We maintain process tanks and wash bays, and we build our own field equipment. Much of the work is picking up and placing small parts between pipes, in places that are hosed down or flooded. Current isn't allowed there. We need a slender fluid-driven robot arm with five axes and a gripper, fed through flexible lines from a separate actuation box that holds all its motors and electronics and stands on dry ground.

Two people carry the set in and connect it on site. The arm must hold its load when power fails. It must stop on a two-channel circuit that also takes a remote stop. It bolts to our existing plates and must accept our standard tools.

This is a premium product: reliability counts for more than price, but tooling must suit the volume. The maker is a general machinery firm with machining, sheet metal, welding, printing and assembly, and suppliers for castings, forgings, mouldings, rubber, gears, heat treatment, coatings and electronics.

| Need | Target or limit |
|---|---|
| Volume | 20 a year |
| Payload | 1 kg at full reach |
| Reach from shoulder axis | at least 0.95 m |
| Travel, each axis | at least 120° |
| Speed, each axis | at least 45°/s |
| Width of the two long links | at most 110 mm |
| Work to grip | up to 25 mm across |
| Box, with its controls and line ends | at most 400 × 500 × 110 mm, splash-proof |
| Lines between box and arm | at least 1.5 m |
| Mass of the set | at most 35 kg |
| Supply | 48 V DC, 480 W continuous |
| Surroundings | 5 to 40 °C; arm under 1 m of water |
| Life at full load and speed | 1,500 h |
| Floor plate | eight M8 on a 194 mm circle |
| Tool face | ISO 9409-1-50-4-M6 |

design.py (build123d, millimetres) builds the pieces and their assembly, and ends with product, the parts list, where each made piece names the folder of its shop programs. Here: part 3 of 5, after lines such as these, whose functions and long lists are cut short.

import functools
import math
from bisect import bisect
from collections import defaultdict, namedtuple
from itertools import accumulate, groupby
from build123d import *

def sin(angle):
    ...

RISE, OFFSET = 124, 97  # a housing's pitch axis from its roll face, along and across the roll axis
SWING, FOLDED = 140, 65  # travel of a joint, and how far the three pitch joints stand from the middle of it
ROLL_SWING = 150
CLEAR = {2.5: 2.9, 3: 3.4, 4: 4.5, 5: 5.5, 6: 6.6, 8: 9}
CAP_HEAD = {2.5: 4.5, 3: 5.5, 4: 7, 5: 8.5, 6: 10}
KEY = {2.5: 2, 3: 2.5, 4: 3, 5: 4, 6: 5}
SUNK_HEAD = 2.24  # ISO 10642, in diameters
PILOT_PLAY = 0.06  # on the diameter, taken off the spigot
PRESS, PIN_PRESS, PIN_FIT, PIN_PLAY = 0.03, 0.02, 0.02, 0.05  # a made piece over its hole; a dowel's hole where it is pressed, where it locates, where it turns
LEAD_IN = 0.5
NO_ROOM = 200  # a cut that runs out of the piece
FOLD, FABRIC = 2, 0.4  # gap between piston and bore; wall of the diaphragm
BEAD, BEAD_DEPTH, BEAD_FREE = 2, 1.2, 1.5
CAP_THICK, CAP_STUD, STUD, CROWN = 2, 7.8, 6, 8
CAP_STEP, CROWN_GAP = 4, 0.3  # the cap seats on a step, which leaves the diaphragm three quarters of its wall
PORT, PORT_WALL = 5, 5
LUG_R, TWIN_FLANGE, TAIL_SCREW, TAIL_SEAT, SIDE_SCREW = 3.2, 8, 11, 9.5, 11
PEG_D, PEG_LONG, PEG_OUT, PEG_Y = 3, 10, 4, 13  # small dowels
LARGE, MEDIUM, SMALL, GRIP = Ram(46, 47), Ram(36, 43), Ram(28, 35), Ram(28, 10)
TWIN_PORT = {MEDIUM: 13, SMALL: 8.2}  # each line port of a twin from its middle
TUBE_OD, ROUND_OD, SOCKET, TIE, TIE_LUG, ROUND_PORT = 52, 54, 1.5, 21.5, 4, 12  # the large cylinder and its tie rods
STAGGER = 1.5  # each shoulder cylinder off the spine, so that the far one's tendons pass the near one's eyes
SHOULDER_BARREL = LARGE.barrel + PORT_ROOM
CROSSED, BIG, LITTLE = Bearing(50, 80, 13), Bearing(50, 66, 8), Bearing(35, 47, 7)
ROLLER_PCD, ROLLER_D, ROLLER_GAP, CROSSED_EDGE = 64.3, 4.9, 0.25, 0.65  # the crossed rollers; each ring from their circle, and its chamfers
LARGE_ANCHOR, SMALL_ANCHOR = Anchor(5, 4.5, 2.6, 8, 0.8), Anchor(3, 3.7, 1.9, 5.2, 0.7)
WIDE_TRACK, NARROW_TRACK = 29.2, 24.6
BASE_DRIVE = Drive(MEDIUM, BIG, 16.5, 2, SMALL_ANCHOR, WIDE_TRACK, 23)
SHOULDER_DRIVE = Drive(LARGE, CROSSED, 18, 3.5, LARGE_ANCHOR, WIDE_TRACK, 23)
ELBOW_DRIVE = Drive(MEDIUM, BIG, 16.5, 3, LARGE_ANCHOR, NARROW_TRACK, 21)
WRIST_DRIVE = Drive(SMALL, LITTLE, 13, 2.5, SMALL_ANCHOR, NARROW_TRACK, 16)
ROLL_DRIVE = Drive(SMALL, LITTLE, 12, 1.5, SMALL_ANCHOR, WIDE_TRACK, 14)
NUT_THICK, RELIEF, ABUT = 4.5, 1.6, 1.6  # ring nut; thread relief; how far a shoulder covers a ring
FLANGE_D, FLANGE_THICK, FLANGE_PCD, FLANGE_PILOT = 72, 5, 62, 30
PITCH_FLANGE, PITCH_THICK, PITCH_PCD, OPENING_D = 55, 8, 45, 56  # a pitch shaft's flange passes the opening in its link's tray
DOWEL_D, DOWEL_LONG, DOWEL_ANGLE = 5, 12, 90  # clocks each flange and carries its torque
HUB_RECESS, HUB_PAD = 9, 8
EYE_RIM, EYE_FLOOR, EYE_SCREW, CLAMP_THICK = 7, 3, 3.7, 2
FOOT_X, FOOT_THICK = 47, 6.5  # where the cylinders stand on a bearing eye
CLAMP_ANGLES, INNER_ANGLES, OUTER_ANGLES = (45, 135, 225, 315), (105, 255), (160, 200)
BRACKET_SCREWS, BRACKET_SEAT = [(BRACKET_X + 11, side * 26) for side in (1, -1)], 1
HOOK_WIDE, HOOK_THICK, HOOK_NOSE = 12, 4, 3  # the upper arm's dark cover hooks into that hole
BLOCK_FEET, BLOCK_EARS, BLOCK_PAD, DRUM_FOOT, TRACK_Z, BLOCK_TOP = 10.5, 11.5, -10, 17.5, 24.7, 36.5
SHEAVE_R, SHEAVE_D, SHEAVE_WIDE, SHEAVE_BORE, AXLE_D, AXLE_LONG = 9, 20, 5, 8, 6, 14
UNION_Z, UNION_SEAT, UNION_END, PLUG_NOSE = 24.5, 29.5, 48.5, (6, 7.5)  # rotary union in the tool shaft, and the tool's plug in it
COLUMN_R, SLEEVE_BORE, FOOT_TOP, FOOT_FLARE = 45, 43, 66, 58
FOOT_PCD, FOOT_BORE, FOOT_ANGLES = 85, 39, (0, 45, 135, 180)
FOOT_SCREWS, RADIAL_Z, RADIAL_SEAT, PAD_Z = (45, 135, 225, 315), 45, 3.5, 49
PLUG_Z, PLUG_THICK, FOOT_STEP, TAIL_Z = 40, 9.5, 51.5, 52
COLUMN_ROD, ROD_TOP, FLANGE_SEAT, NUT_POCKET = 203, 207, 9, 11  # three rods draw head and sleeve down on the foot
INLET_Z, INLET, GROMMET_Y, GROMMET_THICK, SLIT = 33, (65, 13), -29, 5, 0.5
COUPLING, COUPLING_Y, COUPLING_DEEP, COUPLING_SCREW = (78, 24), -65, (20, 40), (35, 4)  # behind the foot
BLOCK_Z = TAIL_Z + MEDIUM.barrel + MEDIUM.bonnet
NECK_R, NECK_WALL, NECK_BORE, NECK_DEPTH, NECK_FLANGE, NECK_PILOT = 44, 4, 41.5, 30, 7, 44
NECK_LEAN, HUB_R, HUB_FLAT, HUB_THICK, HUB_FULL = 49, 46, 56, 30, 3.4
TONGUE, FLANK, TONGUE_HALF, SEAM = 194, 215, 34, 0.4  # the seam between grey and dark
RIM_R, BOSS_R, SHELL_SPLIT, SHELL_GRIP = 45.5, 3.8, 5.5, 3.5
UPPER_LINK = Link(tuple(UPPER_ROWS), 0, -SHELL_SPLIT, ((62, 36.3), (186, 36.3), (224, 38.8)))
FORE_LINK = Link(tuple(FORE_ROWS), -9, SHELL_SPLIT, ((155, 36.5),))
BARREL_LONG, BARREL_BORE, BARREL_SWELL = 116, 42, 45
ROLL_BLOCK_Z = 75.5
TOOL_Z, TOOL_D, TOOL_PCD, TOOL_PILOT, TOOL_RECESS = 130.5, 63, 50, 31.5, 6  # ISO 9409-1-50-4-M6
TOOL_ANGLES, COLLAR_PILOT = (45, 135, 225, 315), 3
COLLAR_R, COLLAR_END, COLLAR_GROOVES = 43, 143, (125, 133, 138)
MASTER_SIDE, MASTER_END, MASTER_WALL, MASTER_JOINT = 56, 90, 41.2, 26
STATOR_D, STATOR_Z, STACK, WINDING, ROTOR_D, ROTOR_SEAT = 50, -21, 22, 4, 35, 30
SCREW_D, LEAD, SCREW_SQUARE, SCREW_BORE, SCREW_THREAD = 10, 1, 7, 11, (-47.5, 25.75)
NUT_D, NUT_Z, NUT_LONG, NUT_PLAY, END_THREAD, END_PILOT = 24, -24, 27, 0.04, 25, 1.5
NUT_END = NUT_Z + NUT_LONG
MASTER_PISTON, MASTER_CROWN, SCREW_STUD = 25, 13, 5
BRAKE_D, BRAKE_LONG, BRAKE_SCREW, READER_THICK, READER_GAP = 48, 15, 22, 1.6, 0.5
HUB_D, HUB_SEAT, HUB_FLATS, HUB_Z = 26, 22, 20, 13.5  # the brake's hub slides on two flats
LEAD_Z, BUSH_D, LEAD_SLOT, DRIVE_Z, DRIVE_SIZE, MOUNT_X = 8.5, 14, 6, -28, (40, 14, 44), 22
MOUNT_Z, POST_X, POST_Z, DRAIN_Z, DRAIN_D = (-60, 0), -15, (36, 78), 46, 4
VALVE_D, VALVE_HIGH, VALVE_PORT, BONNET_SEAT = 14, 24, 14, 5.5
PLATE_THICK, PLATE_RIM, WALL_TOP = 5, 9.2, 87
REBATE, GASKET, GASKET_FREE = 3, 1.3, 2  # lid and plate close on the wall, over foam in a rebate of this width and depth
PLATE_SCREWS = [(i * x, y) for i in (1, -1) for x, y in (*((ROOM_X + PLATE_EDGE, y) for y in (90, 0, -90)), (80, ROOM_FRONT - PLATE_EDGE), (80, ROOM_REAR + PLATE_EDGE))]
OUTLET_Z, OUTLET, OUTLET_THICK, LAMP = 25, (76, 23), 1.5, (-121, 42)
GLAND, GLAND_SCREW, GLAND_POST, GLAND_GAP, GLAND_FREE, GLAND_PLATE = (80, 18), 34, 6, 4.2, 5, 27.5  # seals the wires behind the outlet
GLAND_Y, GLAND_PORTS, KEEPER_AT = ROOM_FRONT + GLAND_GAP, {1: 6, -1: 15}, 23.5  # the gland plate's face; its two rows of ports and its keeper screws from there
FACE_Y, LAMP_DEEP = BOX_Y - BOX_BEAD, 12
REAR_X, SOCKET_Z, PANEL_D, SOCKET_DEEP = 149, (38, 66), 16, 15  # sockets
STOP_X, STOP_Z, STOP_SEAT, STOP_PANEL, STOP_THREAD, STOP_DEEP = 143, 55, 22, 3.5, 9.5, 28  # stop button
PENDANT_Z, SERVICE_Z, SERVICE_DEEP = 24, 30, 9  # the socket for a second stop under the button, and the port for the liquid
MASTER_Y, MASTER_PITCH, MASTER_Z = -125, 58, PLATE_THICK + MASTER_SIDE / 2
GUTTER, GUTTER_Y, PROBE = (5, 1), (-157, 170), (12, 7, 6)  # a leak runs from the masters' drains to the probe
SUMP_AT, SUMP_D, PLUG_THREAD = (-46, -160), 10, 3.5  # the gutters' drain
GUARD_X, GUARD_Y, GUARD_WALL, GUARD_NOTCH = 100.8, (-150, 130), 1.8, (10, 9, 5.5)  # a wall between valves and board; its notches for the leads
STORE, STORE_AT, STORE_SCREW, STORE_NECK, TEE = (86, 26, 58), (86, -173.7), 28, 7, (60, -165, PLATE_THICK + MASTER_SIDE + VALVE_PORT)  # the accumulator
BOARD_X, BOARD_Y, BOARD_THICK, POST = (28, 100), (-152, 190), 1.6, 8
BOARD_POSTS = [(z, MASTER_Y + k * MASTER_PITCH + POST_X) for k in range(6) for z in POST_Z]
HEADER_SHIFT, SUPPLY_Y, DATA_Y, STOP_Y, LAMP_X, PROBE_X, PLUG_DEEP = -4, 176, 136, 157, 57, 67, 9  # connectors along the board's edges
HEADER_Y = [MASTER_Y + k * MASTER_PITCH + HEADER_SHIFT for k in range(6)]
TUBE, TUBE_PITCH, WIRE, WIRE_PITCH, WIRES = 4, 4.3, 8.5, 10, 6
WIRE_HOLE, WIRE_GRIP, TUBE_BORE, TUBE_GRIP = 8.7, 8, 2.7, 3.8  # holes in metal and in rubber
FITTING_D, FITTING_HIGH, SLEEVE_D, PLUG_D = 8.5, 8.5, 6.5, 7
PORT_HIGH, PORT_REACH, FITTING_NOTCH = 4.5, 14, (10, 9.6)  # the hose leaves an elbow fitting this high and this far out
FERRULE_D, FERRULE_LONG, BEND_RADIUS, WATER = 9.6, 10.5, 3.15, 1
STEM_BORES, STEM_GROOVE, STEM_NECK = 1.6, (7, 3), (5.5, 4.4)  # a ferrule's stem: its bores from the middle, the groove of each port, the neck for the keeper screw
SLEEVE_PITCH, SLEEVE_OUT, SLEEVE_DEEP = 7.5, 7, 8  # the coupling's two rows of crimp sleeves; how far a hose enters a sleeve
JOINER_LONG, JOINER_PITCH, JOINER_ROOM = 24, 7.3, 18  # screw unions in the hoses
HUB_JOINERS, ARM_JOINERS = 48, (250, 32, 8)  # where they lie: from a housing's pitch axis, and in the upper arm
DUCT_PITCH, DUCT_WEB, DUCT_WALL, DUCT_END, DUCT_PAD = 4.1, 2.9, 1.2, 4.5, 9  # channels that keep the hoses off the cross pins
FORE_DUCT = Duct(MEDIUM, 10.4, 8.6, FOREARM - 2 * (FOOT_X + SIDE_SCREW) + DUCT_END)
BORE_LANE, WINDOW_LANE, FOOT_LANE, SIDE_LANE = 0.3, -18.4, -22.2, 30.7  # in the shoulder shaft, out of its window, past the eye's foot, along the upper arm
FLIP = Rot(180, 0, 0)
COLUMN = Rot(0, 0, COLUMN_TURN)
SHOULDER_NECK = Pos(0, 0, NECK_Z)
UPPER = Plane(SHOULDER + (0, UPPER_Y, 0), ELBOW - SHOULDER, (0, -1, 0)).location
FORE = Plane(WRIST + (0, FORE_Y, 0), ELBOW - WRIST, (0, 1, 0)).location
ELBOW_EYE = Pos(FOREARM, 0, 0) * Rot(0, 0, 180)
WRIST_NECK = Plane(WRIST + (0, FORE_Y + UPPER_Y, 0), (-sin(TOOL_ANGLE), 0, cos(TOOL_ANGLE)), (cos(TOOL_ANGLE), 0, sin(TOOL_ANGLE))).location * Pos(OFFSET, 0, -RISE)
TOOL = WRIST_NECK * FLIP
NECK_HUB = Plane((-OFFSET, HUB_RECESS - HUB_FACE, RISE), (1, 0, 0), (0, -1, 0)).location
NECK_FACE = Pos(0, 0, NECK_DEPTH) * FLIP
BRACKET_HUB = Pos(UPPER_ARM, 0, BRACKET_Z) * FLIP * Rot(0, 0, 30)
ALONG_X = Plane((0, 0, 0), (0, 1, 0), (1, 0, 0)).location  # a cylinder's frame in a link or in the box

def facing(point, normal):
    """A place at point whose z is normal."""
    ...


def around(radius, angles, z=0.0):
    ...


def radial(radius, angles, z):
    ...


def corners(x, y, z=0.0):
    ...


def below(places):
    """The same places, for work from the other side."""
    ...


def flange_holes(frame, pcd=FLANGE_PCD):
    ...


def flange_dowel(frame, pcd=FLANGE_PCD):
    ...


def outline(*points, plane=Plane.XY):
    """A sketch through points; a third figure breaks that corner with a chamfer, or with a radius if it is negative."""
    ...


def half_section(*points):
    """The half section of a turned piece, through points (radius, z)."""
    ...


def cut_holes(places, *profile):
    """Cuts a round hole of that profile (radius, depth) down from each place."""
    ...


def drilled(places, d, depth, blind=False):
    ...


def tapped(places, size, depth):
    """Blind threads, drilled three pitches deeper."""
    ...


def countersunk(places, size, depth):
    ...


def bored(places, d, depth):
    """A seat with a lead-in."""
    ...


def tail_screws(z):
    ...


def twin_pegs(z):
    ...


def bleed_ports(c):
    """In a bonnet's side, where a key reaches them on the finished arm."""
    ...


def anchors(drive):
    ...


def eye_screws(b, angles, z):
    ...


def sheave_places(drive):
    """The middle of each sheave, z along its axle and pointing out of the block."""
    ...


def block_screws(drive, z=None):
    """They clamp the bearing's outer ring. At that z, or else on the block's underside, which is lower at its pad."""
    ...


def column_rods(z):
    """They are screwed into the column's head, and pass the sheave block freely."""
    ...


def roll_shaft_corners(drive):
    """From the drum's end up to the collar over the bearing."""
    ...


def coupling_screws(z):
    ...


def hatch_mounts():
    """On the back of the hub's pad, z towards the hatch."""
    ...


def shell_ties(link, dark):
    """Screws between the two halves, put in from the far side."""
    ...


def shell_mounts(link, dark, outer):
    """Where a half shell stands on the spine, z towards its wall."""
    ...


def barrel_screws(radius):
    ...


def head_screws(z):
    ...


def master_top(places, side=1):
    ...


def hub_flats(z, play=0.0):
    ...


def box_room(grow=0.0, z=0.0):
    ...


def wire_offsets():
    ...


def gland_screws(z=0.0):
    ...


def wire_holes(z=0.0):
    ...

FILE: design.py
def master_places():
    return [Pos(0, MASTER_Y + k * MASTER_PITCH, MASTER_Z) * ALONG_X for k in range(WIRES)]


def master_mounts(place):
    return [place * hole * Pos(0, 0, PLATE_THICK) for hole in master_top(zip((MOUNT_X, -MOUNT_X), MOUNT_Z), -1)]


def store_screws(z):
    return [Pos(STORE_AT[0] + side * STORE_SCREW, STORE_AT[1], z) for side in (1, -1)]


def gutters():
    """From end to end: under each row of drains, and across the front to the leak probe."""
    front, rear = GUTTER_Y
    return [*(((x, front), (x, rear)) for x in (DRAIN_Z, -DRAIN_Z)), ((-DRAIN_Z, front), (PROBE_X - PROBE[0] / 2, front))]


def make_base_plate():
    with BuildPart() as plate:
        extrude(box_room(PLATE_RIM), PLATE_THICK)
        with BuildSketch(Plane.XY.offset(PLATE_THICK)):
            for a, b in gutters():
                SlotCenterPoint(((a[0] + b[0]) / 2, (a[1] + b[1]) / 2), b, GUTTER[0])
            with Locations(SUMP_AT):
                Circle(SUMP_D / 2)
        extrude(amount=-GUTTER[1], mode=Mode.SUBTRACT)
        drilled([Pos(*SUMP_AT, PLATE_THICK)], PORT, PLATE_THICK)
        countersunk(below([Pos(*p, 0) for p in PLATE_SCREWS]), 3, PLATE_THICK)
        countersunk([hole for place in master_places() for hole in master_mounts(place)] + below(store_screws(0)), 4, PLATE_THICK)
    return plate.part


def make_gasket(opening):
    """Closed-cell foam round an opening, inside the screws; it is drawn before it is squeezed"""
    with BuildPart() as gasket:
        extrude(opening(REBATE), GASKET_FREE)
        extrude(opening(), GASKET_FREE, mode=Mode.SUBTRACT)
    return gasket.part

def make_outlet_plate():
    """The ferrules pass through it and stop on the wall, so that its cut edge touches no wire."""
    with BuildPart() as plate:
        with BuildSketch():
            RectangleRounded(*OUTLET, 3)
            SlotCenterToCenter((WIRES - 1) * WIRE_PITCH, FERRULE_D + 0.6, mode=Mode.SUBTRACT)
        extrude(amount=OUTLET_THICK)
        drilled(gland_screws(OUTLET_THICK), CLEAR[3], OUTLET_THICK)
    return plate.part


def make_wire_gland():
    """Seals the stems of the wires' ferrules inside the wall; it is drawn before it is squeezed"""
    with BuildPart() as gland:
        with BuildSketch():
            RectangleRounded(*GLAND, 5)
        extrude(amount=GLAND_FREE)
        drilled(wire_holes(GLAND_FREE), WIRE_GRIP, GLAND_FREE)
        drilled(gland_screws(GLAND_FREE), GLAND_POST, GLAND_FREE)
    return gland.part


def gland_top(deep):
    """A row of holes in the gland plate's top, one over each stem."""
    return [Plane((x, GLAND[1] / 2, -deep), (1, 0, 0), (0, 1, 0)).location for x in wire_offsets()]


def make_gland_plate():
    """A manifold: each ferrule's stem plugs into it, meets two ports, and is locked by a screw in its neck. Its posts stop on the wall, and their threads are blind"""
    with BuildPart() as plate:
        with BuildSketch():
            RectangleRounded(*GLAND, 5)
        extrude(amount=-GLAND_PLATE)
        with BuildSketch(*gland_screws()):
            Circle(GLAND_POST / 2)
        extrude(amount=GLAND_GAP)
        bored(wire_holes(), WIRE, GLAND_PLATE)
        tapped(gland_screws(GLAND_GAP), 3, 7.8)
        for deep in GLAND_PORTS.values():
            drilled(gland_top(deep), PORT, GLAND[1] / 2)
        drilled(gland_top(KEEPER_AT), 4, GLAND[1] / 2)
    return plate.part


def make_splash_guard():
    """Stands between the valves and the board; its feet are shut in under the board, round five of the standoffs"""
    (front, rear), (notch, wide, high), floor = GUARD_Y, GUARD_NOTCH, PLATE_THICK + MASTER_SIDE
    feet = [(x, y) for x, y in BOARD_POSTS if x == POST_Z[1] and y < rear]
    with BuildPart() as guard:
        with BuildSketch(Plane.YZ.offset(GUARD_X)):
            with Locations((front, 0)):
                Rectangle(rear - front, WALL_TOP - floor - 0.5, align=Align.MIN)
            with Locations(*[(y - POST_X + notch, 0) for _, y in feet]):
                RectangleRounded(wide, 2 * high, 2, mode=Mode.SUBTRACT)
        extrude(amount=GUARD_WALL)
        with BuildSketch():
            with Locations(*feet):
                Rectangle(GUARD_X - POST_Z[1], 8, align=(Align.MIN, Align.CENTER))
        extrude(amount=3)
        with BuildSketch():
            with Locations(*feet):
                Circle(5)
        extrude(amount=POST)
        drilled([Pos(*p, POST) for p in feet], 6.7, POST)
    return guard.part


def make_control_board():
    with BuildPart() as board:
        with BuildSketch():
            with Locations((sum(BOARD_X) / 2, sum(BOARD_Y) / 2)):
                RectangleRounded(BOARD_X[1] - BOARD_X[0], BOARD_Y[1] - BOARD_Y[0], 3)
            with Locations(*BOARD_POSTS):
                Circle(1.6, mode=Mode.SUBTRACT)
            with Locations(*[(BOARD_X[0] + PLUG_DEEP - 4.32, y) for y in HEADER_Y]):  # pegs of the Micro-Fit 3.0 headers
                Circle(1.5, mode=Mode.SUBTRACT)
        extrude(amount=BOARD_THICK)
    return board.part


# ---------------------------------------------------------------- bought parts


def hex_socket(top, across, depth):
    with BuildSketch(Plane.XY.offset(top)) as sketch:
        RegularPolygon(across / 2, 6, major_radius=False)
    extrude(sketch.sketch, -depth, mode=Mode.SUBTRACT)


def make_cap_screw(d, length):
    with BuildPart() as screw:
        revolve(half_section((0, -length), (d / 2, -length, 0.3), (d / 2, 0), (CAP_HEAD[d] / 2, 0), (CAP_HEAD[d] / 2, d, 0.25), (0, d)), Axis.Z)
        hex_socket(d, KEY[d], 0.55 * d)
    return screw.part


def make_sunk_screw(d, length):
    head = SUNK_HEAD * d / 2
    with BuildPart() as screw:
        revolve(half_section((0, -length), (d / 2, -length, 0.3), (d / 2, d / 2 - head), (head, 0), (0, 0)), Axis.Z)
        hex_socket(0, KEY[d] - 0.5, 0.4 * d)
    return screw.part


def make_button_screw(d, length):
    with BuildPart() as screw:
        revolve(half_section((0, -length), (d / 2, -length, 0.3), (d / 2, 0), (0.95 * d, 0),
                (0.95 * d, 0.1 * d), (0.75 * d, 0.38 * d), (0.4 * d, 0.55 * d), (0, 0.55 * d)), Axis.Z)
        hex_socket(0.55 * d, 0.6 * d, 0.3 * d)
    return screw.part


def make_tapping_screw(d, length):
    with BuildPart() as screw:
        revolve(half_section((0, -length), (0.1 * d, -length), (d / 2, 0.8 * d - length), (d / 2, 0),
                (0.95 * d, 0), (0.95 * d, 0.48 * d), (0.63 * d, 0.83 * d), (0, 0.83 * d)), Axis.Z)
        hex_socket(0.83 * d, 0.7 * d, 0.4 * d)
    return screw.part


def make_dowel(d, length):
    with BuildPart() as dowel:
        revolve(half_section((0, 0), (d / 2, 0, d / 10), (d / 2, length, d / 10), (0, length)), Axis.Z)
    return dowel.part


def make_tie_rod(length):
    with BuildPart() as rod:
        revolve(half_section((0, -length), (2, -length, 0.45), (2, 0), (0, 0)), Axis.Z)
    return rod.part


def make_tie_nut():
    with BuildPart() as nut:
        with BuildSketch():
            RegularPolygon(3.5, 6, major_radius=False)
            Circle(2, mode=Mode.SUBTRACT)
        extrude(amount=3.2)
    return nut.part


def make_standoff():
    with BuildPart() as standoff:
        with BuildSketch():
            RegularPolygon(2.75, 6, major_radius=False)
        extrude(amount=POST)
        revolve(half_section((0, -6), (1.5, -6, 0.3), (1.5, 0), (0, 0)), Axis.Z)
        drilled([Pos(0, 0, POST)], 3, 6)
    return standoff.part


def make_bearing_ring(b, outer):
    pitch, ball = (b.bore + b.outer) / 4, (b.outer - b.bore) / 4
    low, high = (pitch + 0.3 * ball, b.outer / 2) if outer else (b.bore / 2, pitch - 0.3 * ball)
    with BuildPart() as ring:
        with BuildSketch(Plane.XZ):
            add(outline((low, 0, 0.3), (high, 0, 0.3), (high, b.width, 0.3), (low, b.width, 0.3)))
            with Locations((pitch, b.width / 2)):
                Circle(0.52 * ball, mode=Mode.SUBTRACT)
        revolve(axis=Axis.Z)
    return ring.part


def make_bearing_balls(b):
    pitch, ball = (b.bore + b.outer) / 4, (b.outer - b.bore) / 4
    with BuildPart() as balls:
        with BuildSketch(Plane.XZ):
            with Locations((pitch, b.width / 2 + 0.2 * ball)):
                Rectangle(0.35 * ball, 0.8 * ball)
        revolve(axis=Axis.Z)
        with Locations((0, 0, b.width / 2)), PolarLocations(pitch, round(3.6 * pitch / ball)):
            Sphere(ball / 2)
    return balls.part


def make_crossed_ring(outer):
    pitch, tip, wide, middle = ROLLER_PCD / 2, ROLLER_D * sin(45), CROSSED.width, CROSSED.width / 2
    seat, lip = (CROSSED.outer / 2, pitch + ROLLER_GAP) if outer else (CROSSED.bore / 2, pitch - ROLLER_GAP)
    track = [(lip + tip, middle)] if outer else [(pitch, middle - tip), (pitch + tip, middle), (pitch, middle + tip)]
    with BuildPart() as ring:
        revolve(half_section((seat, 0, CROSSED_EDGE), (lip, 0), (lip, middle - tip), *track, (lip, middle + tip), (lip, wide), (seat, wide, CROSSED_EDGE)), Axis.Z)
    return ring.part


def make_diaphragm(c, crown):
    """As it is rolled with the piston's crown at that z; bead and crown are drawn before they are squeezed."""
    bore, skirt, fold = c.bore / 2, c.bore / 2 - FOLD, (c.stroke / 2 + 3 + crown) / 2
    with BuildPart() as diaphragm:
        with BuildSketch(Plane.XZ):
            with BuildLine():
                Polyline((skirt, fold), (skirt, crown), (CAP_STEP + FABRIC, crown),
                        (CAP_STEP + FABRIC, crown - FABRIC), (skirt + FABRIC, crown - FABRIC), (skirt + FABRIC, fold))
                ThreePointArc((skirt + FABRIC, fold), (bore - FOLD / 2, fold + FOLD / 2 - FABRIC), (bore - FABRIC, fold))
                Polyline((bore - FABRIC, fold), (bore - FABRIC, -FABRIC), (bore + 0.7, -FABRIC),
                        (bore + 0.7, -BEAD_FREE), (bore + BEAD - 0.15, -BEAD_FREE), (bore + BEAD - 0.15, 0), (bore, 0), (bore, fold))
                ThreePointArc((bore, fold), (bore - FOLD / 2, fold + FOLD / 2), (skirt, fold))
            make_face()
        revolve(axis=Axis.Z)
    return diaphragm.part


def make_bush(length):
    with BuildPart() as bush:
        revolve(half_section((BUSH_D / 2 - 1, 1 - length), (BUSH_D / 2, 1 - length, 0.5),
                (BUSH_D / 2, 0), (BUSH_D / 2 + 3, 0), (BUSH_D / 2 + 3, 1), (BUSH_D / 2 - 1, 1, 0.5)), Axis.Z)
    return bush.part


def port_body(high, d=PLUG_D, long=PORT_HIGH):
    revolve(half_section((0, -long), (PORT / 2, -long, 0.4), (PORT / 2, 0), (d / 2, 0), (d / 2, high, 0.4), (0, high)), Axis.Z)


def hose_arm(place, both=False):
    """A fitting's outlet along the z of place, with the sleeve that is crimped on its hose."""
    with BuildSketch(place) as sketch:
        Circle(SLEEVE_D / 2)
    extrude(sketch.sketch, PORT_REACH, both=both)
    for mouth in (place, place * FLIP)[: 1 + both]:
        cut_holes([mouth * Pos(0, 0, PORT_REACH)], (TUBE / 2, 0), (TUBE / 2, SLEEVE_DEEP), (TUBE_BORE / 2, SLEEVE_DEEP), (TUBE_BORE / 2, PORT_REACH))


def make_elbow_fitting():
    with BuildPart() as fitting:
        port_body(FITTING_HIGH, FITTING_D)
        hose_arm(facing((0, 0, PORT_HIGH), (1, 0, 0)))
        drilled([Pos(0, 0, -PORT_HIGH) * FLIP], 3, 2 * PORT_HIGH + 2)
        hex_socket(FITTING_HIGH, 3, 1.6)
    return fitting.part


def make_straight_fitting():
    with BuildPart() as fitting:
        port_body(1)
        with BuildSketch(Plane.XY.offset(1)):
            RegularPolygon(PLUG_D / 2, 6, major_radius=False)
        extrude(amount=4)
        hose_arm(Pos())
        drilled([FLIP * Pos(0, 0, PORT_HIGH)], TUBE_BORE, PORT_HIGH)
    return fitting.part


def make_hose_union():
    end, seat, r = JOINER_LONG / 2, JOINER_LONG / 2 - SLEEVE_DEEP, SLEEVE_D / 2
    half = [(TUBE_BORE / 2, seat), (TUBE / 2, seat), (TUBE / 2, end), (r, end, 0.4)]
    with BuildPart() as union:
        revolve(half_section(*half, *[(x, -z, *corner) for x, z, *corner in half[::-1]]), Axis.Z)
        with BuildSketch(Plane.XY.offset(-seat)):  # for two spanners
            Rectangle(2 * SLEEVE_D, 2 * SLEEVE_D)
            Rectangle(5.5, 2 * SLEEVE_D, mode=Mode.SUBTRACT)
        extrude(amount=2 * seat, mode=Mode.SUBTRACT)
    return union.part


def make_union_stem():
    """Its hose keeps it from turning."""
    with BuildPart() as stem:
        revolve(half_section((TUBE / 2, UNION_Z), (PLUG_D / 2, UNION_Z, 0.3), (PLUG_D / 2, UNION_SEAT), (TUBE / 2, UNION_SEAT), (TUBE / 2, BLOCK_TOP),
                (TUBE_BORE / 2, BLOCK_TOP), (TUBE_BORE / 2, UNION_SEAT - 1), (TUBE / 2, UNION_SEAT - 1)), Axis.Z)
    return stem.part


def make_union_body():
    """Set in the tool shaft with retaining compound, up to its flange; the valve in its socket shuts when the tool comes off."""
    r, socket, floor = (ROLL_DRIVE.hollow - PILOT_PLAY) / 2, (PLUG_NOSE[0] + PIN_PLAY) / 2, UNION_END - PLUG_NOSE[1] - 0.5
    with BuildPart() as body:
        revolve(half_section(((TUBE + PIN_PLAY) / 2, UNION_SEAT), (r, UNION_SEAT, LEAD_IN), (r, BLOCK_TOP), (r + 3, BLOCK_TOP), (r + 3, BLOCK_TOP + 2),
                (r, BLOCK_TOP + 2), (r, UNION_END, 0.3), (socket, UNION_END, LEAD_IN), (socket, floor), ((TUBE + PIN_PLAY) / 2, floor)), Axis.Z)
    return body.part


def make_tool_plug():
    neck = TOOL_Z - COLLAR_PILOT - ROLL_BLOCK_Z - UNION_END - 0.2
    with BuildPart() as plug:
        port_body(neck)
        revolve(half_section((0, neck), (PLUG_NOSE[0] / 2, neck), (PLUG_NOSE[0] / 2, neck + PLUG_NOSE[1], LEAD_IN), (0, neck + PLUG_NOSE[1])), Axis.Z)
        drilled([Pos(0, 0, -PORT_HIGH) * FLIP], TUBE_BORE, NO_ROOM)
    return plug.part


def make_coupling_half(plug):
    start, deep = COUPLING_DEEP[0] * plug, COUPLING_DEEP[plug]
    jacks = [Pos(side * COUPLING_SCREW[0], 0, start + deep) for side in (1, -1)]
    with BuildPart() as half:
        with BuildSketch(Plane.XY.offset(start)):
            RectangleRounded(*COUPLING, 0.4 + 3.6 * plug)
        extrude(amount=deep)
        drilled(wire_holes(start + deep), WIRE_HOLE, deep - 2 * (not plug))
        drilled(jacks, *((CLEAR[4], deep) if plug else (4, 12)))
        if not plug:
            sleeves = below([hole * Pos(0, way * SLEEVE_PITCH / 2, -SLEEVE_OUT) for hole in wire_holes() for way in (1, -1)])
            with BuildSketch(*sleeves):
                Circle(SLEEVE_D / 2)
            extrude(amount=-SLEEVE_OUT)
            cut_holes(sleeves, (TUBE / 2, 0), (TUBE / 2, SLEEVE_DEEP), (TUBE_BORE / 2, SLEEVE_DEEP), (TUBE_BORE / 2, SLEEVE_DEEP + 4))
            drilled([facing((side * COUPLING_SCREW[0], COUPLING[1] / 2, COUPLING_SCREW[1]), (0, 1, 0)) for side in (1, -1)], CLEAR[4], COUPLING[1])
    return half.part


def make_wire_ferrule():
    """Crimped on a wire. Each bore of its stem opens into a groove between O-rings, so that the pressure doesn't push it out; the rings aren't drawn"""
    r, face = (WIRE - PIN_PLAY) / 2, -FACE_Y - GLAND_Y
    cuts = [(KEEPER_AT, *STEM_NECK), *[(deep, *STEM_GROOVE) for deep in sorted(GLAND_PORTS.values(), reverse=True)]]
    grooves = [(x, face - deep + way * wide / 2) for deep, d, wide in cuts for x, way in ((r, -1), (d / 2, -1), (d / 2, 1), (r, 1))]
    with BuildPart() as ferrule:
        revolve(half_section((0, face - GLAND_PLATE), (r, face - GLAND_PLATE, 0.4), *grooves, (r, 0), (FERRULE_D / 2, 0),
                (FERRULE_D / 2, FERRULE_LONG), (WIRE / 2, FERRULE_LONG), (WIRE / 2, 1), (0, 1)), Axis.Z)
        for side, deep in GLAND_PORTS.items():
            drilled([Pos(-side * STEM_BORES, 0, 1)], TUBE_BORE, 1 - face + deep + STEM_GROOVE[1] / 2)
            drilled([facing((0, r, face - deep), (side * STEM_BORES, r, 0))], TUBE_BORE - 0.2, r + 0.3)
    return ferrule.part


def make_bleed_screw():
    with BuildPart() as screw:
        port_body(3.5)
        hex_socket(3.5, 3, 2)
    return screw.part


def make_port_plug():
    with BuildPart() as plug:
        port_body(3, long=PLUG_THREAD)
        hex_socket(3, 3, 2)
    return plug.part


def make_service_port():
    """Screwed in from outside, like the sockets; it opens only to the coupler of the filling pump."""
    with BuildPart() as port:
        revolve(half_section((0, -SERVICE_DEEP), (PANEL_D / 2, -SERVICE_DEEP, 0.8), (PANEL_D / 2, 0), (10, 0), (10, 4, 0.4),
                (4.5, 4), (4.5, 8), (3.5, 8), (3.5, 10), (4.5, 10), (4.5, 14, 1), (0, 14)), Axis.Z)
        hose_arm(Pos(0, 0, -SERVICE_DEEP) * FLIP)
    return port.part


def make_charge_valve():
    """The charge line runs through it. It is shut both ways unless its coil is on, and relieves into that line."""
    with BuildPart() as valve:
        port_body(VALVE_HIGH, VALVE_D)
        hose_arm(facing((0, 0, VALVE_PORT), (1, 0, 0)), both=True)
    return valve.part


def make_line_plug():
    with BuildPart() as plug:
        revolve(half_section((0, -7), (TUBE / 2, -7, 0.4), (TUBE / 2, 0), (SLEEVE_D / 2, 0), (SLEEVE_D / 2, 3, 0.4), (0, 3)), Axis.Z)
    return plug.part


def make_accumulator():
    """On its top are a tee for the two charge lines, and its gas valve."""
    (long, wide, high), tee = STORE, (TEE[0] - STORE_AT[0], TEE[1] - STORE_AT[1], TEE[2] - PLATE_THICK)
    with BuildPart() as store:
        with BuildSketch():
            RectangleRounded(long, wide, 4)
        extrude(amount=high)
        for spot, top in ((tee[:2], tee[2] + PORT_HIGH), ((long / 4, -wide / 4), high + FITTING_HIGH)):
            with BuildSketch():
                with Locations(spot):
                    Circle(STORE_NECK / 2)
            extrude(amount=top)
        hose_arm(facing(tee, (1, 0, 0)), both=True)
        drilled(below([Pos(side * STORE_SCREW, 0, 0) for side in (1, -1)]), 4, 9)
    return store.part


def make_leak_probe():
    with BuildPart() as probe:
        with BuildSketch():
            RectangleRounded(*PROBE[:2], 1)
        extrude(amount=PROBE[2])
    return probe.part


def make_pressure_sensor():
    with BuildPart() as sensor:
        port_body(FITTING_HIGH, 9)
        with BuildSketch(Plane.YZ):
            with Locations((0, PORT_HIGH)):
                Circle(2)
        extrude(amount=PORT_REACH)
    return sensor.part


def make_stator():
    bore, rim, top = ROTOR_D / 2 + 0.6, STATOR_D / 2 - ABUT, STATOR_Z + STACK
    with BuildPart() as stator:
        revolve(half_section((bore, STATOR_Z - WINDING, 1), (rim, STATOR_Z - WINDING, 1), (rim, STATOR_Z), (STATOR_D / 2, STATOR_Z),
                (STATOR_D / 2, top), (rim, top), (rim, top + WINDING + 1, 0.4), (bore, top + WINDING + 1, 0.4)), Axis.Z)
    return stator.part


def make_ring(bore, outer, z, thick):
    with BuildPart() as ring:
        with BuildSketch(Plane.XY.offset(z)):
            Circle(outer / 2)
            Circle(bore / 2, mode=Mode.SUBTRACT)
        extrude(amount=thick)
    return ring.part


def make_brake_ring(bore, z, thick):
    """The brake's magnet body, and the encoder's reader on its back."""
    with BuildPart() as ring:
        add(make_ring(bore, BRAKE_D, z, thick))
        drilled(around(BRAKE_SCREW, (0, 180), z + thick), CLEAR[2.5], thick)
    return ring.part


def make_brake_hub():
    with BuildPart() as bore:
        with BuildSketch():
            Circle((HUB_SEAT + 0.1) / 2)
        extrude(amount=MASTER_JOINT)
        extrude(hub_flats(0, 0.1), MASTER_JOINT, mode=Mode.SUBTRACT)
    with BuildPart() as hub:
        with BuildSketch(Plane.XY.offset(HUB_Z)):
            Circle(HUB_D / 2)
        extrude(amount=MASTER_JOINT - 0.5 - HUB_Z)
        add(bore.part, mode=Mode.SUBTRACT)
    return hub.part


def make_roller_screw(studs):
    shoulder, (start, end) = MASTER_END - MASTER_CROWN, SCREW_THREAD
    with BuildPart() as screw:
        revolve(half_section((0, -shoulder - SCREW_STUD), (STUD / 2, -shoulder - SCREW_STUD, 0.5), (STUD / 2, -shoulder),
                (4, -shoulder), (4, start), (SCREW_D / 2, start, 0.5), (SCREW_D / 2, end, 0.5), (0, end)), Axis.Z)
        with BuildSketch(Plane.XY.offset(end)):
            RectangleRounded(SCREW_SQUARE, SCREW_SQUARE, 0.5)
        extrude(amount=shoulder - end)
        if studs == 2:
            revolve(half_section((0, shoulder), (STUD / 2, shoulder), (STUD / 2, shoulder + SCREW_STUD, 0.5), (0, shoulder + SCREW_STUD)), Axis.Z)
    return screw.part


def make_roller_nut():
    bore = SCREW_D / 2 + 0.05
    with BuildPart() as nut:
        revolve(half_section((bore, NUT_Z), (NUT_D / 2, NUT_Z, LEAD_IN), (NUT_D / 2, NUT_END, LEAD_IN), (bore, NUT_END)), Axis.Z)
    return nut.part


def make_servo_drive():
    wide, high, long = DRIVE_SIZE
    with BuildPart() as drive:
        with BuildSketch():
            RectangleRounded(2 * MOUNT_X + 8, long, 3)
        extrude(amount=2)
        with BuildSketch():
            RectangleRounded(wide - 3, long, 2)
        extrude(amount=high)
        drilled([Pos(side * MOUNT_X, 0, 2) for side in (1, -1)], CLEAR[3], 2)
    return drive.part


def make_lamp():
    with BuildPart() as lamp:
        revolve(half_section((0, -LAMP_DEEP), (PORT / 2, -LAMP_DEEP, 0.3), (PORT / 2, 0), (3.2, 0), (3.2, 2.4, -2), (0, 2.4)), Axis.Z)
    return lamp.part


def make_socket():
    """Front-mounted M12 socket to IEC 61076-2, with an M16 x 1.5 thread."""
    with BuildPart() as socket:
        revolve(half_section((0, -SOCKET_DEEP), (PANEL_D / 2, -SOCKET_DEEP, 0.8), (PANEL_D / 2, 0),
                (10, 0), (10, 4, 0.4), (6, 4), (6, -5), (4.2, -5), (4.2, 3.5), (0, 3.5)), Axis.Z)
        drilled(corners(1.95, 1.95, 3.5), 1.5, 8)
    return socket.part


def make_stop_button():
    with BuildPart() as button:
        revolve(half_section((0, -STOP_THREAD), (PANEL_D / 2, -STOP_THREAD, 0.5), (PANEL_D / 2, 0),
                (10, 0), (10, 5, -1), (6.5, 5), (6.5, 13), (15, 13, -1.5), (15, 27, -7), (0, 27)), Axis.Z)
    return button.part


def make_stop_contacts():
    with BuildPart() as contacts:
        with BuildSketch(Plane.XY.offset(-STOP_DEEP)):
            RectangleRounded(20, 20, 2)
        extrude(amount=STOP_DEEP - STOP_THREAD)
    return contacts.part

# ---------------------------------------------------------------- how it goes together

# Screws, ring nuts and the lock ring are set with thread locker, pressed pins and bushes with retaining compound
places, bodies = defaultdict(list), defaultdict(list, base=[])
order, joins, joints, couples, loops, drives, slings, cables = ([] for _ in range(8))
diaphragms = {}  # name: cylinder, and where its piston stands
UP, DOWN = (0, 0, 1), (0, 0, -1)


def at(frame, x=0.0, y=0.0, z=0.0):
    return (frame * Pos(x, y, z)).position


def figures(vector):
    return [round(v, 4) for v in vector]


def heading(frame, way=UP):
    return figures((at(frame, *way) - frame.position).normalized())


def put(steps, piece, body, spots, way=UP, travel=30):
    """Sets copies of a piece on a body; they go in from way, as their own frame has it. Gives the last one's name."""
    for k, place in enumerate(spots):
        places[piece].append(place)
        copy, side = f"{piece}-{len(places[piece])}", heading(place, way)
        bodies[body].append(copy)
        if k and steps[-1]["from"] == side:
            steps[-1]["put"].append(copy)
        else:
            steps.append({"put": [copy], "from": side, "travel": travel})
    return copy


def as_unit(steps, count):
    """The last pieces are one bought unit and go in together."""
    steps[-count:] = [{**steps[-1], "put": [copy for step in steps[-count:] for copy in step["put"]]}]


def by_way_of(steps, *moves):
    """The last piece goes in by several moves (frame, way, distance), told from its place outward."""
    steps[-1] = {"put": steps[-1]["put"], "path": [figures(Vector(heading(frame, way)) * far) for frame, way, far in moves]}


def put_group(steps, name, group, frame, way, travel):
    steps += [{"group": name, "steps": group}, {"put": ["@" + name], "from": heading(frame, way), "travel": travel}]


def screws(steps, kind, size, length, body, spots):
    return put(steps, f"{kind} {size}x{length}", body, spots, UP, length + 25)


def raised(spots, z):
    return [place * Pos(0, 0, z) for place in spots]


def joint(name, kind, on, moves, frame, span=None):
    joints.append({"name": name, "type": kind, "on": on, "moves": moves, "at": figures(frame.position),
            "axis": heading(frame), **({"range": [round(v, 3) for v in sorted(span)]} if span else {})})


def put_bearing(steps, name, frame, outer_body, inner_body, way, travel=60):
    outer = put(steps, name + " outer ring", outer_body, [frame], way, travel)
    put(steps, name + " balls", outer_body, [frame], way, travel)
    inner = put(steps, name + " inner ring", inner_body, [frame], way, travel)
    as_unit(steps, 3)
    return outer, inner


def put_diaphragm(steps, name, c, frame, crown, host, body):
    diaphragms[name] = c, crown
    slings.append([put(steps, name, host, [frame], DOWN, 40), host, body])
    put(steps, SIZES[c] + " piston cap", body, [frame * Pos(0, 0, crown - CROWN_GAP)], DOWN, 40)


def put_dowel(steps, holder, body, face, pcd=FLANGE_PCD):
    """Pressed into the holder; it stands out of that face into a flange."""
    joins.append([put(steps, f"Dowel {DOWEL_D}x{DOWEL_LONG}", body, raised(flange_dowel(face, pcd), FLANGE_THICK - DOWEL_LONG)), holder, "press"])


# An axis: the link that carries its cylinders, the one that its shaft is fast to, the frame of its bearing, its range, its angle from mid-range as drawn, its speed
Joint = namedtuple("Joint", "name drive host output frame span angle speed")
PITCH_SPAN = (FOLDED - SWING / 2, FOLDED + SWING / 2)
BASE = Joint("base", BASE_DRIVE, "base", "turret", COLUMN * Pos(0, 0, BLOCK_Z), (-SWING / 2, SWING / 2), 0, 60)
LIFT = Joint("shoulder", SHOULDER_DRIVE, "upper arm", "turret", UPPER, PITCH_SPAN, -FOLDED, 45)
BEND = Joint("elbow", ELBOW_DRIVE, "forearm", "upper arm", FORE * ELBOW_EYE, PITCH_SPAN, -FOLDED, 60)
TILT = Joint("wrist", WRIST_DRIVE, "forearm", "wrist", FORE, PITCH_SPAN, -FOLDED, 90)
ROLL = Joint("roll", ROLL_DRIVE, "wrist", "tool", TOOL * Pos(0, 0, ROLL_BLOCK_Z), (-ROLL_SWING / 2, ROLL_SWING / 2), 0, 120)
AXES = (BASE, LIFT, BEND, TILT, ROLL)
SIZES = {LARGE: "Large", MEDIUM: "Medium", SMALL: "Small", GRIP: "Small"}
RINGS = {CROSSED: "Large", BIG: "Large", LITTLE: "Small"}
SIDES = {1: "plus", -1: "minus"}
pistons, crowns = {}, {}  # crowns: from the back of a bonnet to the cap of its piston


def feed(axis, side):
    """A piston's travel for each degree of its joint."""
    return -side * math.radians(axis.drive.drum)


def face_frame(axis, side=0):
    """The frame of an axis's twin barrel, or of one of its bores."""
    c = axis.drive.cylinder
    if c is LARGE:
        return axis.frame * Pos(FOOT_X + SOCKET + c.bonnet + (side < 0) * (c.bonnet + SHOULDER_BARREL), side * STAGGER, 0) * ALONG_X
    twin = Pos(0, 0, -c.bonnet) * Rot(0, 180, 0) if axis in (BASE, ROLL) else Pos(FOOT_X + c.bonnet, 0, 0) * ALONG_X
    return axis.frame * twin * Pos(side * c.side, 0, 0)


def bonnet_frame(side):
    """A shoulder bonnet stands on the spine."""
    return face_frame(LIFT, side) * Pos(-side * STAGGER, 0, 0)


def pin_frame(axis, side):
    return face_frame(axis, side) * Pos(0, 0, feed(axis, side) * axis.angle + axis.drive.cylinder.pin)


def port(frame, c, x, turn=-90):
    """A fitting's place on the back of a bonnet, its outlet turned that far from x."""
    return frame * Pos(x, 0, -c.bonnet) * Rot(0, 0, turn) * FLIP


def line_port(axis, side):
    c = axis.drive.cylinder
    if c is LARGE:  # the near bonnet's port faces the shaft's window
        return port(bonnet_frame(side) * Pos(0, WINDOW_LANE * (side > 0), 0), c, 0, 180)
    return port(face_frame(axis), c, side * TWIN_PORT[c], 90 if axis in (BASE, ROLL) else -90)


def put_piston(steps, axis, side):
    c, frame, body = axis.drive.cylinder, face_frame(axis, side), f"{axis.name} {SIDES[side]} piston"
    crown = feed(axis, side) * axis.angle
    piston = put(steps, SIZES[c] + " piston", body, [frame * Pos(0, 0, crown)], DOWN, c.barrel + 25)
    pin = put(steps, ("Long" if axis.drive.track == WIDE_TRACK else "Short") + " cross pin", body,
            [pin_frame(axis, side) * Plane((0, 0, 0), (-1, 0, 0), (0, 1, 0)).location], UP, 70)
    put_diaphragm(steps, f"{axis.name.capitalize()} diaphragm" + f" {SIDES[side]}" * bool(axis.angle), c, frame, crown, axis.host, body)
    joins.append([pin, piston, "press"])
    joint(body, "slide", axis.host, body, frame, [feed(axis, side) * a for a in axis.span])
    pistons[axis.name, side], crowns[axis.name, side, "joint"] = body, c.bonnet + crown - CROWN_GAP - CAP_THICK


def put_shaft(steps, axis, name):
    """A shaft with the four anchors in its drum."""
    shaft, size = put(steps, name, axis.output, [shaft_frame(axis)]), "Large" if axis.drive.anchor is LARGE_ANCHOR else "Small"
    for place in anchors(axis.drive):
        joins.append([put(steps, size + " anchor pin", axis.output, [shaft_frame(axis) * place], UP, 15), shaft, "press"])
    return shaft


def put_duct(steps, name, axis, way):
    """On the side of an axis's bonnet that lies towards its hoses."""
    c = axis.drive.cylinder
    frame = face_frame(axis) * Plane((0, way * c.half, SIDE_SCREW - c.bonnet), (0, 0, 1), (0, way, 0)).location
    put(steps, name, axis.host, [frame])
    screws(steps, "Sunk screw", 3, 8, axis.host, raised([frame], DUCT_WEB))
    return frame


def put_twin(steps, axis):
    """Pistons, bonnet and fittings of a twin barrel."""
    c, frame = axis.drive.cylinder, face_frame(axis)
    for side in SIDES:
        put_piston(steps, axis, side)
    frame *= Rot(0, 0, 180 * (axis is BASE))
    put(steps, SIZES[c] + " bonnet", axis.host, [frame], DOWN, 40)
    put(steps, "Elbow fitting", axis.host, [line_port(axis, side) for side in SIDES], UP, 15)
    put(steps, "Bleed screw", axis.host, [frame * p for p in bleed_ports(c)], UP, 15)


def put_roll_unit(steps, axis):
    """Built in the open, before sleeve or barrel: the tendons are hooked on the drum, laid over the sheaves as the block comes up, and hooked on the cross pins."""
    drive, c, frame, unit, block = axis.drive, axis.drive.cylinder, axis.frame, [], []
    put_bearing(steps, RINGS[drive.bearing] + " bearing", frame * Pos(0, 0, BLOCK_TOP), axis.host, axis.output, DOWN, 45)
    put(steps, RINGS[drive.bearing] + " ring nut", axis.output, [frame * Pos(0, 0, BLOCK_TOP) * FLIP], UP, 45)
    put(unit, SIZES[c] + " barrel", axis.host, [face_frame(axis)])
    put_twin(unit, axis)
    holder = put(block, f"{axis.name.capitalize()} sheave block", axis.host, [frame])
    for k, place in enumerate(sheave_places(drive), 1):
        wheel = []
        sheave = put(wheel, "Sheave", axis.host, [frame * place])
        joins.append([put(wheel, "Sheave bush", axis.host, [frame * place], UP, 10), sheave, "press"])
        put_group(block, f"{axis.name} sheave {k}", wheel, frame, UP, 35)
        joins.append([put(block, f"Hardened dowel {AXLE_D}x{AXLE_LONG}", axis.host, [frame * place * Pos(0, 0, -AXLE_LONG / 2)], UP, 45), holder, "press"])
    put_group(unit, axis.name + " sheave block", block, frame, UP, 20)
    screws(unit, "Cap screw", 3, 50 if c is MEDIUM else 45, axis.host, [frame * p for p in corners(*c.lug, BLOCK_EARS)])
    put_group(steps, axis.name + " cylinders", unit, frame, DOWN, 45)
    for seat in block_screws(drive):
        long = 35 if seat.position.Z else 45
        put(steps, f"Cap screw 3x{long}", axis.host, below([frame * seat]))
        by_way_of(steps, (frame, DOWN, long + 1), (frame, (0, math.copysign(1, seat.position.Y), 0), 25))
    put_duct(steps, "Column duct" if axis is BASE else "Barrel duct", axis, 1)
    joint(axis.name, "hinge", axis.host, axis.output, frame * Pos(0, 0, BLOCK_TOP + drive.bearing.width / 2), axis.span)


def shaft_frame(axis):
    return axis.frame * Rot(0, 0, axis.angle)


HUBS = {LIFT: SHOULDER_NECK * NECK_HUB, BEND: UPPER * BRACKET_HUB, TILT: WRIST_NECK * NECK_HUB}


def put_on_hub(steps, axis):
    """A link's shaft is screwed to its hub from behind."""
    put(steps, "Cap screw 5x16", axis.output, below(flange_holes(HUBS[axis] * Pos(0, 0, -HUB_PAD), PITCH_PCD)), UP, 70)


def put_shoulder_eye(steps):
    """The bearing is locked in its eye on the bench; then the eye goes onto the tie rods."""
    eye, seat = [], UPPER * Pos(0, 0, SHOULDER_DRIVE.under)
    put(eye, "Shoulder eye", LIFT.host, [UPPER])
    put(eye, "Shoulder bearing outer ring", LIFT.host, [seat], UP, 40)
    put(eye, "Shoulder bearing inner ring", LIFT.output, [seat], UP, 40)
    as_unit(eye, 2)
    put(eye, "Shoulder lock ring", LIFT.host, raised([seat], CROSSED.width))
    put_group(steps, "shoulder eye", eye, UPPER, (-1, 0, 0), 30)
    put(steps, "Tie nut", LIFT.host, below([UPPER * Pos(FOOT_X - FOOT_THICK, 0, 0) * ALONG_X * p for p in corners(TIE, TIE)]), UP, 100)

def put_eye(steps, axis):
    """The eye goes onto its bonnet, the bearing into the eye."""
    c, b, frame = axis.drive.cylinder, axis.drive.bearing, axis.frame
    eye = put(steps, f"{axis.name.capitalize()} eye", axis.host, [frame], (-1, 0, 0), 30)
    foot = below([frame * Pos(FOOT_X - FOOT_THICK, 0, 0) * ALONG_X * p for p in corners(*c.lug)])
    for peg in twin_pegs(PEG_OUT - PEG_LONG):
        joins.append([put(steps, f"Dowel {PEG_D}x{PEG_LONG}", axis.host, [frame * Pos(FOOT_X, 0, 0) * ALONG_X * peg], DOWN, 20), eye, "press"])
    put(steps, f"Cap screw 3x{45 if c is MEDIUM else 40}", axis.host, foot, UP, 130)
    put_bearing(steps, RINGS[b] + " bearing", frame * Pos(0, 0, -b.width / 2), axis.host, axis.output, UP, 40)
    put(steps, RINGS[b] + " clamp ring", axis.host, [frame * Pos(0, 0, b.width / 2)], UP, 40)
    screws(steps, "Cap screw", 3, 8, axis.host, [frame * p for p in eye_screws(b, CLAMP_ANGLES, b.width / 2 + CLAMP_THICK)])


def put_pitch_shaft(steps, axis):
    """On the bench, before any shell: the shaft goes through its bearing, and the tendons are hooked on with both pistons pushed home."""
    b, shaft = axis.drive.bearing, []
    put_shaft(shaft, axis, f"{axis.name.capitalize()} shaft")
    put_group(steps, axis.name + " shaft", shaft, axis.frame, DOWN, 70)
    put(steps, RINGS[b] + " ring nut", axis.output, [axis.frame * Pos(0, 0, axis.drive.over)], UP, 40)


NECKS = {"turret": SHOULDER_NECK, "wrist": WRIST_NECK}
ARM_BUNDLE = [(k, s) for k in range(4) for s in (1, -1) if (k, s) != (3, -1)]  # each hose's row and side in the upper arm
BUNDLE = [*ARM_BUNDLE, (3, -1), (0, 0)]


def hub_lane(body):
    """On a housing's pitch axis, z away from its bend."""
    return NECKS[body] * Pos(-OFFSET, 0, RISE) * Rot(0, -NECK_LEAN, 0)


def shoulder_joiner(k, s):
    return hub_lane("turret") * Pos((k - 1.5) * JOINER_PITCH, 8 - s * JOINER_PITCH, -HUB_JOINERS)


def arm_joiner(k, s):
    x, y, z = ARM_JOINERS
    return UPPER * Pos(x, s * y, z + (k - 3) * JOINER_PITCH) * ALONG_X


def wrist_joiner(s):
    return hub_lane("wrist") * Pos(2, 6 + s * JOINER_PITCH, -HUB_JOINERS) * FLIP


def close_hub(body, joiners):
    """The hoses of two links are joined outside the hand hole, and pushed back into the bend."""
    for place in joiners:
        put(order, "Hose union", body, [place])
        by_way_of(order, (hub_lane(body), UP, HUB_JOINERS), (hub_lane(body), (0, 1, 0), 50))
    put(order, "Hub hatch", body, [NECKS[body]], (0, 1, 0), 50)
    put(order, "Cap screw 3x10", body, raised([NECKS[body] * p for p in hatch_mounts()], SHELL_GRIP), UP, 55)


LINKS = {"Upper arm": (UPPER_LINK, UPPER), "Forearm": (FORE_LINK, FORE)}


def put_shell(steps, name, dark, outer):
    link, frame = LINKS[name]
    put(steps, f"{name} {'dark' if dark else 'grey'} {'cover' if outer else 'tray'}", name.lower(), [frame], UP if outer else DOWN, 80)
    mounts = [frame * p for p in shell_mounts(link, dark, outer)]
    if link is UPPER_LINK and dark and outer:
        by_way_of(steps, (frame, (1, 0, 0), HOOK_NOSE + SEAM), (frame, UP, 80))
    elif link is UPPER_LINK and dark:
        put(steps, "Tapping screw 2.9x13", name.lower(), raised(below(mounts), HUB_PAD - BRACKET_SEAT), UP, 60)
    elif mounts:
        put(steps, f"Cap screw 3x{12 if outer else 10}", name.lower(), raised(mounts[:2], SHELL_GRIP), UP, 45)
        if dark:
            put(steps, "Cap screw 3x8", name.lower(), raised(mounts[2:], SHELL_GRIP))


def put_ties(steps, name, dark):
    link, frame = LINKS[name]
    for tie in shell_ties(link, dark):
        put(steps, "Tapping screw 2.2x9.5", name.lower(), raised([frame * tie], SHELL_GRIP), UP, 35)
        if dark:
            by_way_of(steps, (frame, DOWN, 22), (frame, (0, math.copysign(1, tie.position.Y), 0), 120))


def column_rear(y):
    return COLUMN * Plane((0, y, INLET_Z), (1, 0, 0), (0, -1, 0)).location


def build_column():
    """The hoses are laid up the duct and through the base shaft before the sleeve goes on, and out of the foot before the flange does."""
    steps, shaft = [], []
    housing = put(steps, "Bent housing", "turret", [SHOULDER_NECK])
    put_dowel(steps, housing, "turret", SHOULDER_NECK * NECK_FACE)
    put_dowel(steps, housing, "turret", HUBS[LIFT], PITCH_PCD)
    put_shaft(shaft, BASE, "Base shaft")
    put_group(steps, "base shaft", shaft, COLUMN, DOWN, 45)
    screws(steps, "Sunk screw", 4, 12, "turret", below(flange_holes(Pos(0, 0, BLOCK_Z + roll_shaft_corners(BASE_DRIVE)[-1][1]))))
    put(steps, "Column head", "base", [COLUMN], DOWN, 40)
    put_roll_unit(steps, BASE)
    put(steps, "Column rod", "base", below([COLUMN * p for p in column_rods(ROD_TOP - COLUMN_ROD)]), UP, COLUMN_ROD)
    put(steps, "Column sleeve", "base", [COLUMN], DOWN, 190)
    put(steps, "Column plug", "base", [COLUMN * Pos(0, 0, PLUG_Z)], DOWN, 20)
    foot = put(steps, "Column foot", "base", [COLUMN], DOWN, 70)
    joins.append([put(steps, "Wire grommet", "base", [column_rear(GROMMET_Y)]), foot, "press"])
    screws(steps, "Button screw", 5, 12, "base", [COLUMN * p for p in radial(COLUMN_R - RADIAL_SEAT, FOOT_SCREWS, RADIAL_Z)])
    put(steps, "Base flange", "base", [COLUMN], DOWN, 25)
    screws(steps, "Cap screw", 4, 20, "base", below([COLUMN * p for p in around(FOOT_PCD / 2, FOOT_ANGLES, FLANGE_SEAT)]))
    put(steps, "Tie nut", "base", below([COLUMN * p for p in column_rods(FLANGE_SEAT)]), UP, 15)
    coupling = column_rear(COUPLING_Y)
    put(steps, "Coupling socket", "base", [coupling], (0, 1, 0))
    screws(steps, "Cap screw", 4, 30, "base", [COLUMN * p for p in coupling_screws(INLET_Z + COUPLING[1] / 2)])
    put(steps, "Coupling plug", "base", [coupling])
    screws(steps, "Cap screw", 4, 50, "base", [coupling * Pos(side * COUPLING_SCREW[0], 0, sum(COUPLING_DEEP)) for side in SIDES])
    put_group(order, "column", steps, Pos(), UP, 30)


def build_upper_arm():
    steps, body = [], "upper arm"
    bracket = put(steps, "Elbow bracket", body, [UPPER])
    put(steps, "Tie rod", body, [UPPER * Pos(FOOT_X - FOOT_THICK - 4.5, 0, 0) * ALONG_X * p * FLIP for p in corners(TIE, TIE)], UP, 20)
    for side in (-1, 1):
        frame = bonnet_frame(side)
        put(steps, "Shoulder barrel", body, [face_frame(LIFT, side)], DOWN, 270)
        put_piston(steps, LIFT, side)
        put(steps, "Round bonnet" if side > 0 else "Offset bonnet", body, [frame], DOWN, 180)
        put(steps, "Straight fitting" if side > 0 else "Elbow fitting", body, [line_port(LIFT, side)], UP, 15)
        put(steps, "Bleed screw", body, [frame * p for p in bleed_ports(LARGE)], UP, 15)
    put_shoulder_eye(steps)
    put_pitch_shaft(steps, LIFT)
    put_dowel(steps, bracket, body, HUBS[BEND], PITCH_PCD)
    for dark in (False, True):
        put_shell(steps, "Upper arm", dark, False)
    put_group(order, "upper arm", steps, UPPER, UP, 40)
    put_on_hub(order, LIFT)
    joint("shoulder", "hinge", "turret", body, UPPER * FLIP, LIFT.span)


def build_forearm():
    steps, body, small = [], "forearm", face_frame(TILT)
    put(steps, "Medium barrel", body, [face_frame(BEND)])
    put(steps, "Forearm spacer", body, [small * Pos(0, 0, SMALL.barrel)], DOWN, 20)
    put(steps, "Small barrel", body, [small], DOWN, 20)
    screws(steps, "Cap screw", 4, 90, body, below([small * p for p in tail_screws(TAIL_SEAT)]))
    for axis in (BEND, TILT):
        put_twin(steps, axis)
        put_eye(steps, axis)
        put_pitch_shaft(steps, axis)
    duct = put_duct(steps, "Forearm duct", BEND, -1)
    screws(steps, "Sunk screw", 3, 12, body, [duct * Pos(FORE_DUCT.long - DUCT_END, 0, DUCT_WEB)])
    for dark in (True, False):
        put_shell(steps, "Forearm", dark, False)
    put_group(order, "forearm", steps, FORE, UP, 40)
    put_on_hub(order, BEND)
    for k, s in ARM_BUNDLE:
        put(order, "Hose union", "upper arm", [arm_joiner(k, s)], (0, 1, 0), 60)
    joint("elbow", "hinge", "upper arm", body, BEND.frame * FLIP, BEND.span)


def build_wrist():
    steps, barrel, body = [], [], "wrist"
    housing = put(steps, "Bent housing", body, [WRIST_NECK])
    put_dowel(steps, housing, body, HUBS[TILT], PITCH_PCD)
    put_dowel(steps, housing, body, WRIST_NECK * NECK_FACE)
    put(steps, "Wrist adapter", body, [TOOL], UP, 40)
    screws(steps, "Cap screw", 4, 10, body, flange_holes(TOOL * Pos(0, 0, 4 - NECK_DEPTH)))
    shaft = put_shaft(barrel, ROLL, "Tool shaft")
    joins.append([put(barrel, "Union body", "tool", [ROLL.frame], UP, 40), shaft, "glue"])
    put(barrel, "Union stem", body, [ROLL.frame], UP, 40)
    as_unit(barrel, 2)
    put(barrel, "Barrel head", body, [TOOL], DOWN, 40)
    joint("wrist", "hinge", "forearm", body, FORE, TILT.span)
    put_roll_unit(barrel, ROLL)
    put(barrel, "Wrist barrel", body, [TOOL], UP, 140)
    screws(barrel, "Sunk screw", 3, 8, body, [TOOL * p for p in head_screws(BARREL_LONG)])
    put_group(steps, "wrist barrel", barrel, TOOL, UP, 55)
    screws(steps, "Sunk screw", 3, 5, body, [TOOL * p for p in barrel_screws(NECK_R)])
    put_group(order, "wrist", steps, FORE, DOWN, 40)
    put_on_hub(order, TILT)


def close_arm():
    """Hatches and covers go on last, when all hoses are joined and bled; the elbow is opened for the screws under the forearm."""
    close_hub("turret", [shoulder_joiner(k, s) for k, s in BUNDLE])
    close_hub("wrist", [wrist_joiner(s) for s in (-1, 0, 1)])
    for name, (link, _) in LINKS.items():
        for dark in (True, False):
            put_shell(order, name, dark, True)
            put_ties(order, name, dark)


GRIP_FACE = TOOL * Pos(0, 0, COLLAR_END)
GRIP_PORT = TOOL * Pos(0, 0, TOOL_Z - COLLAR_PILOT) * FLIP
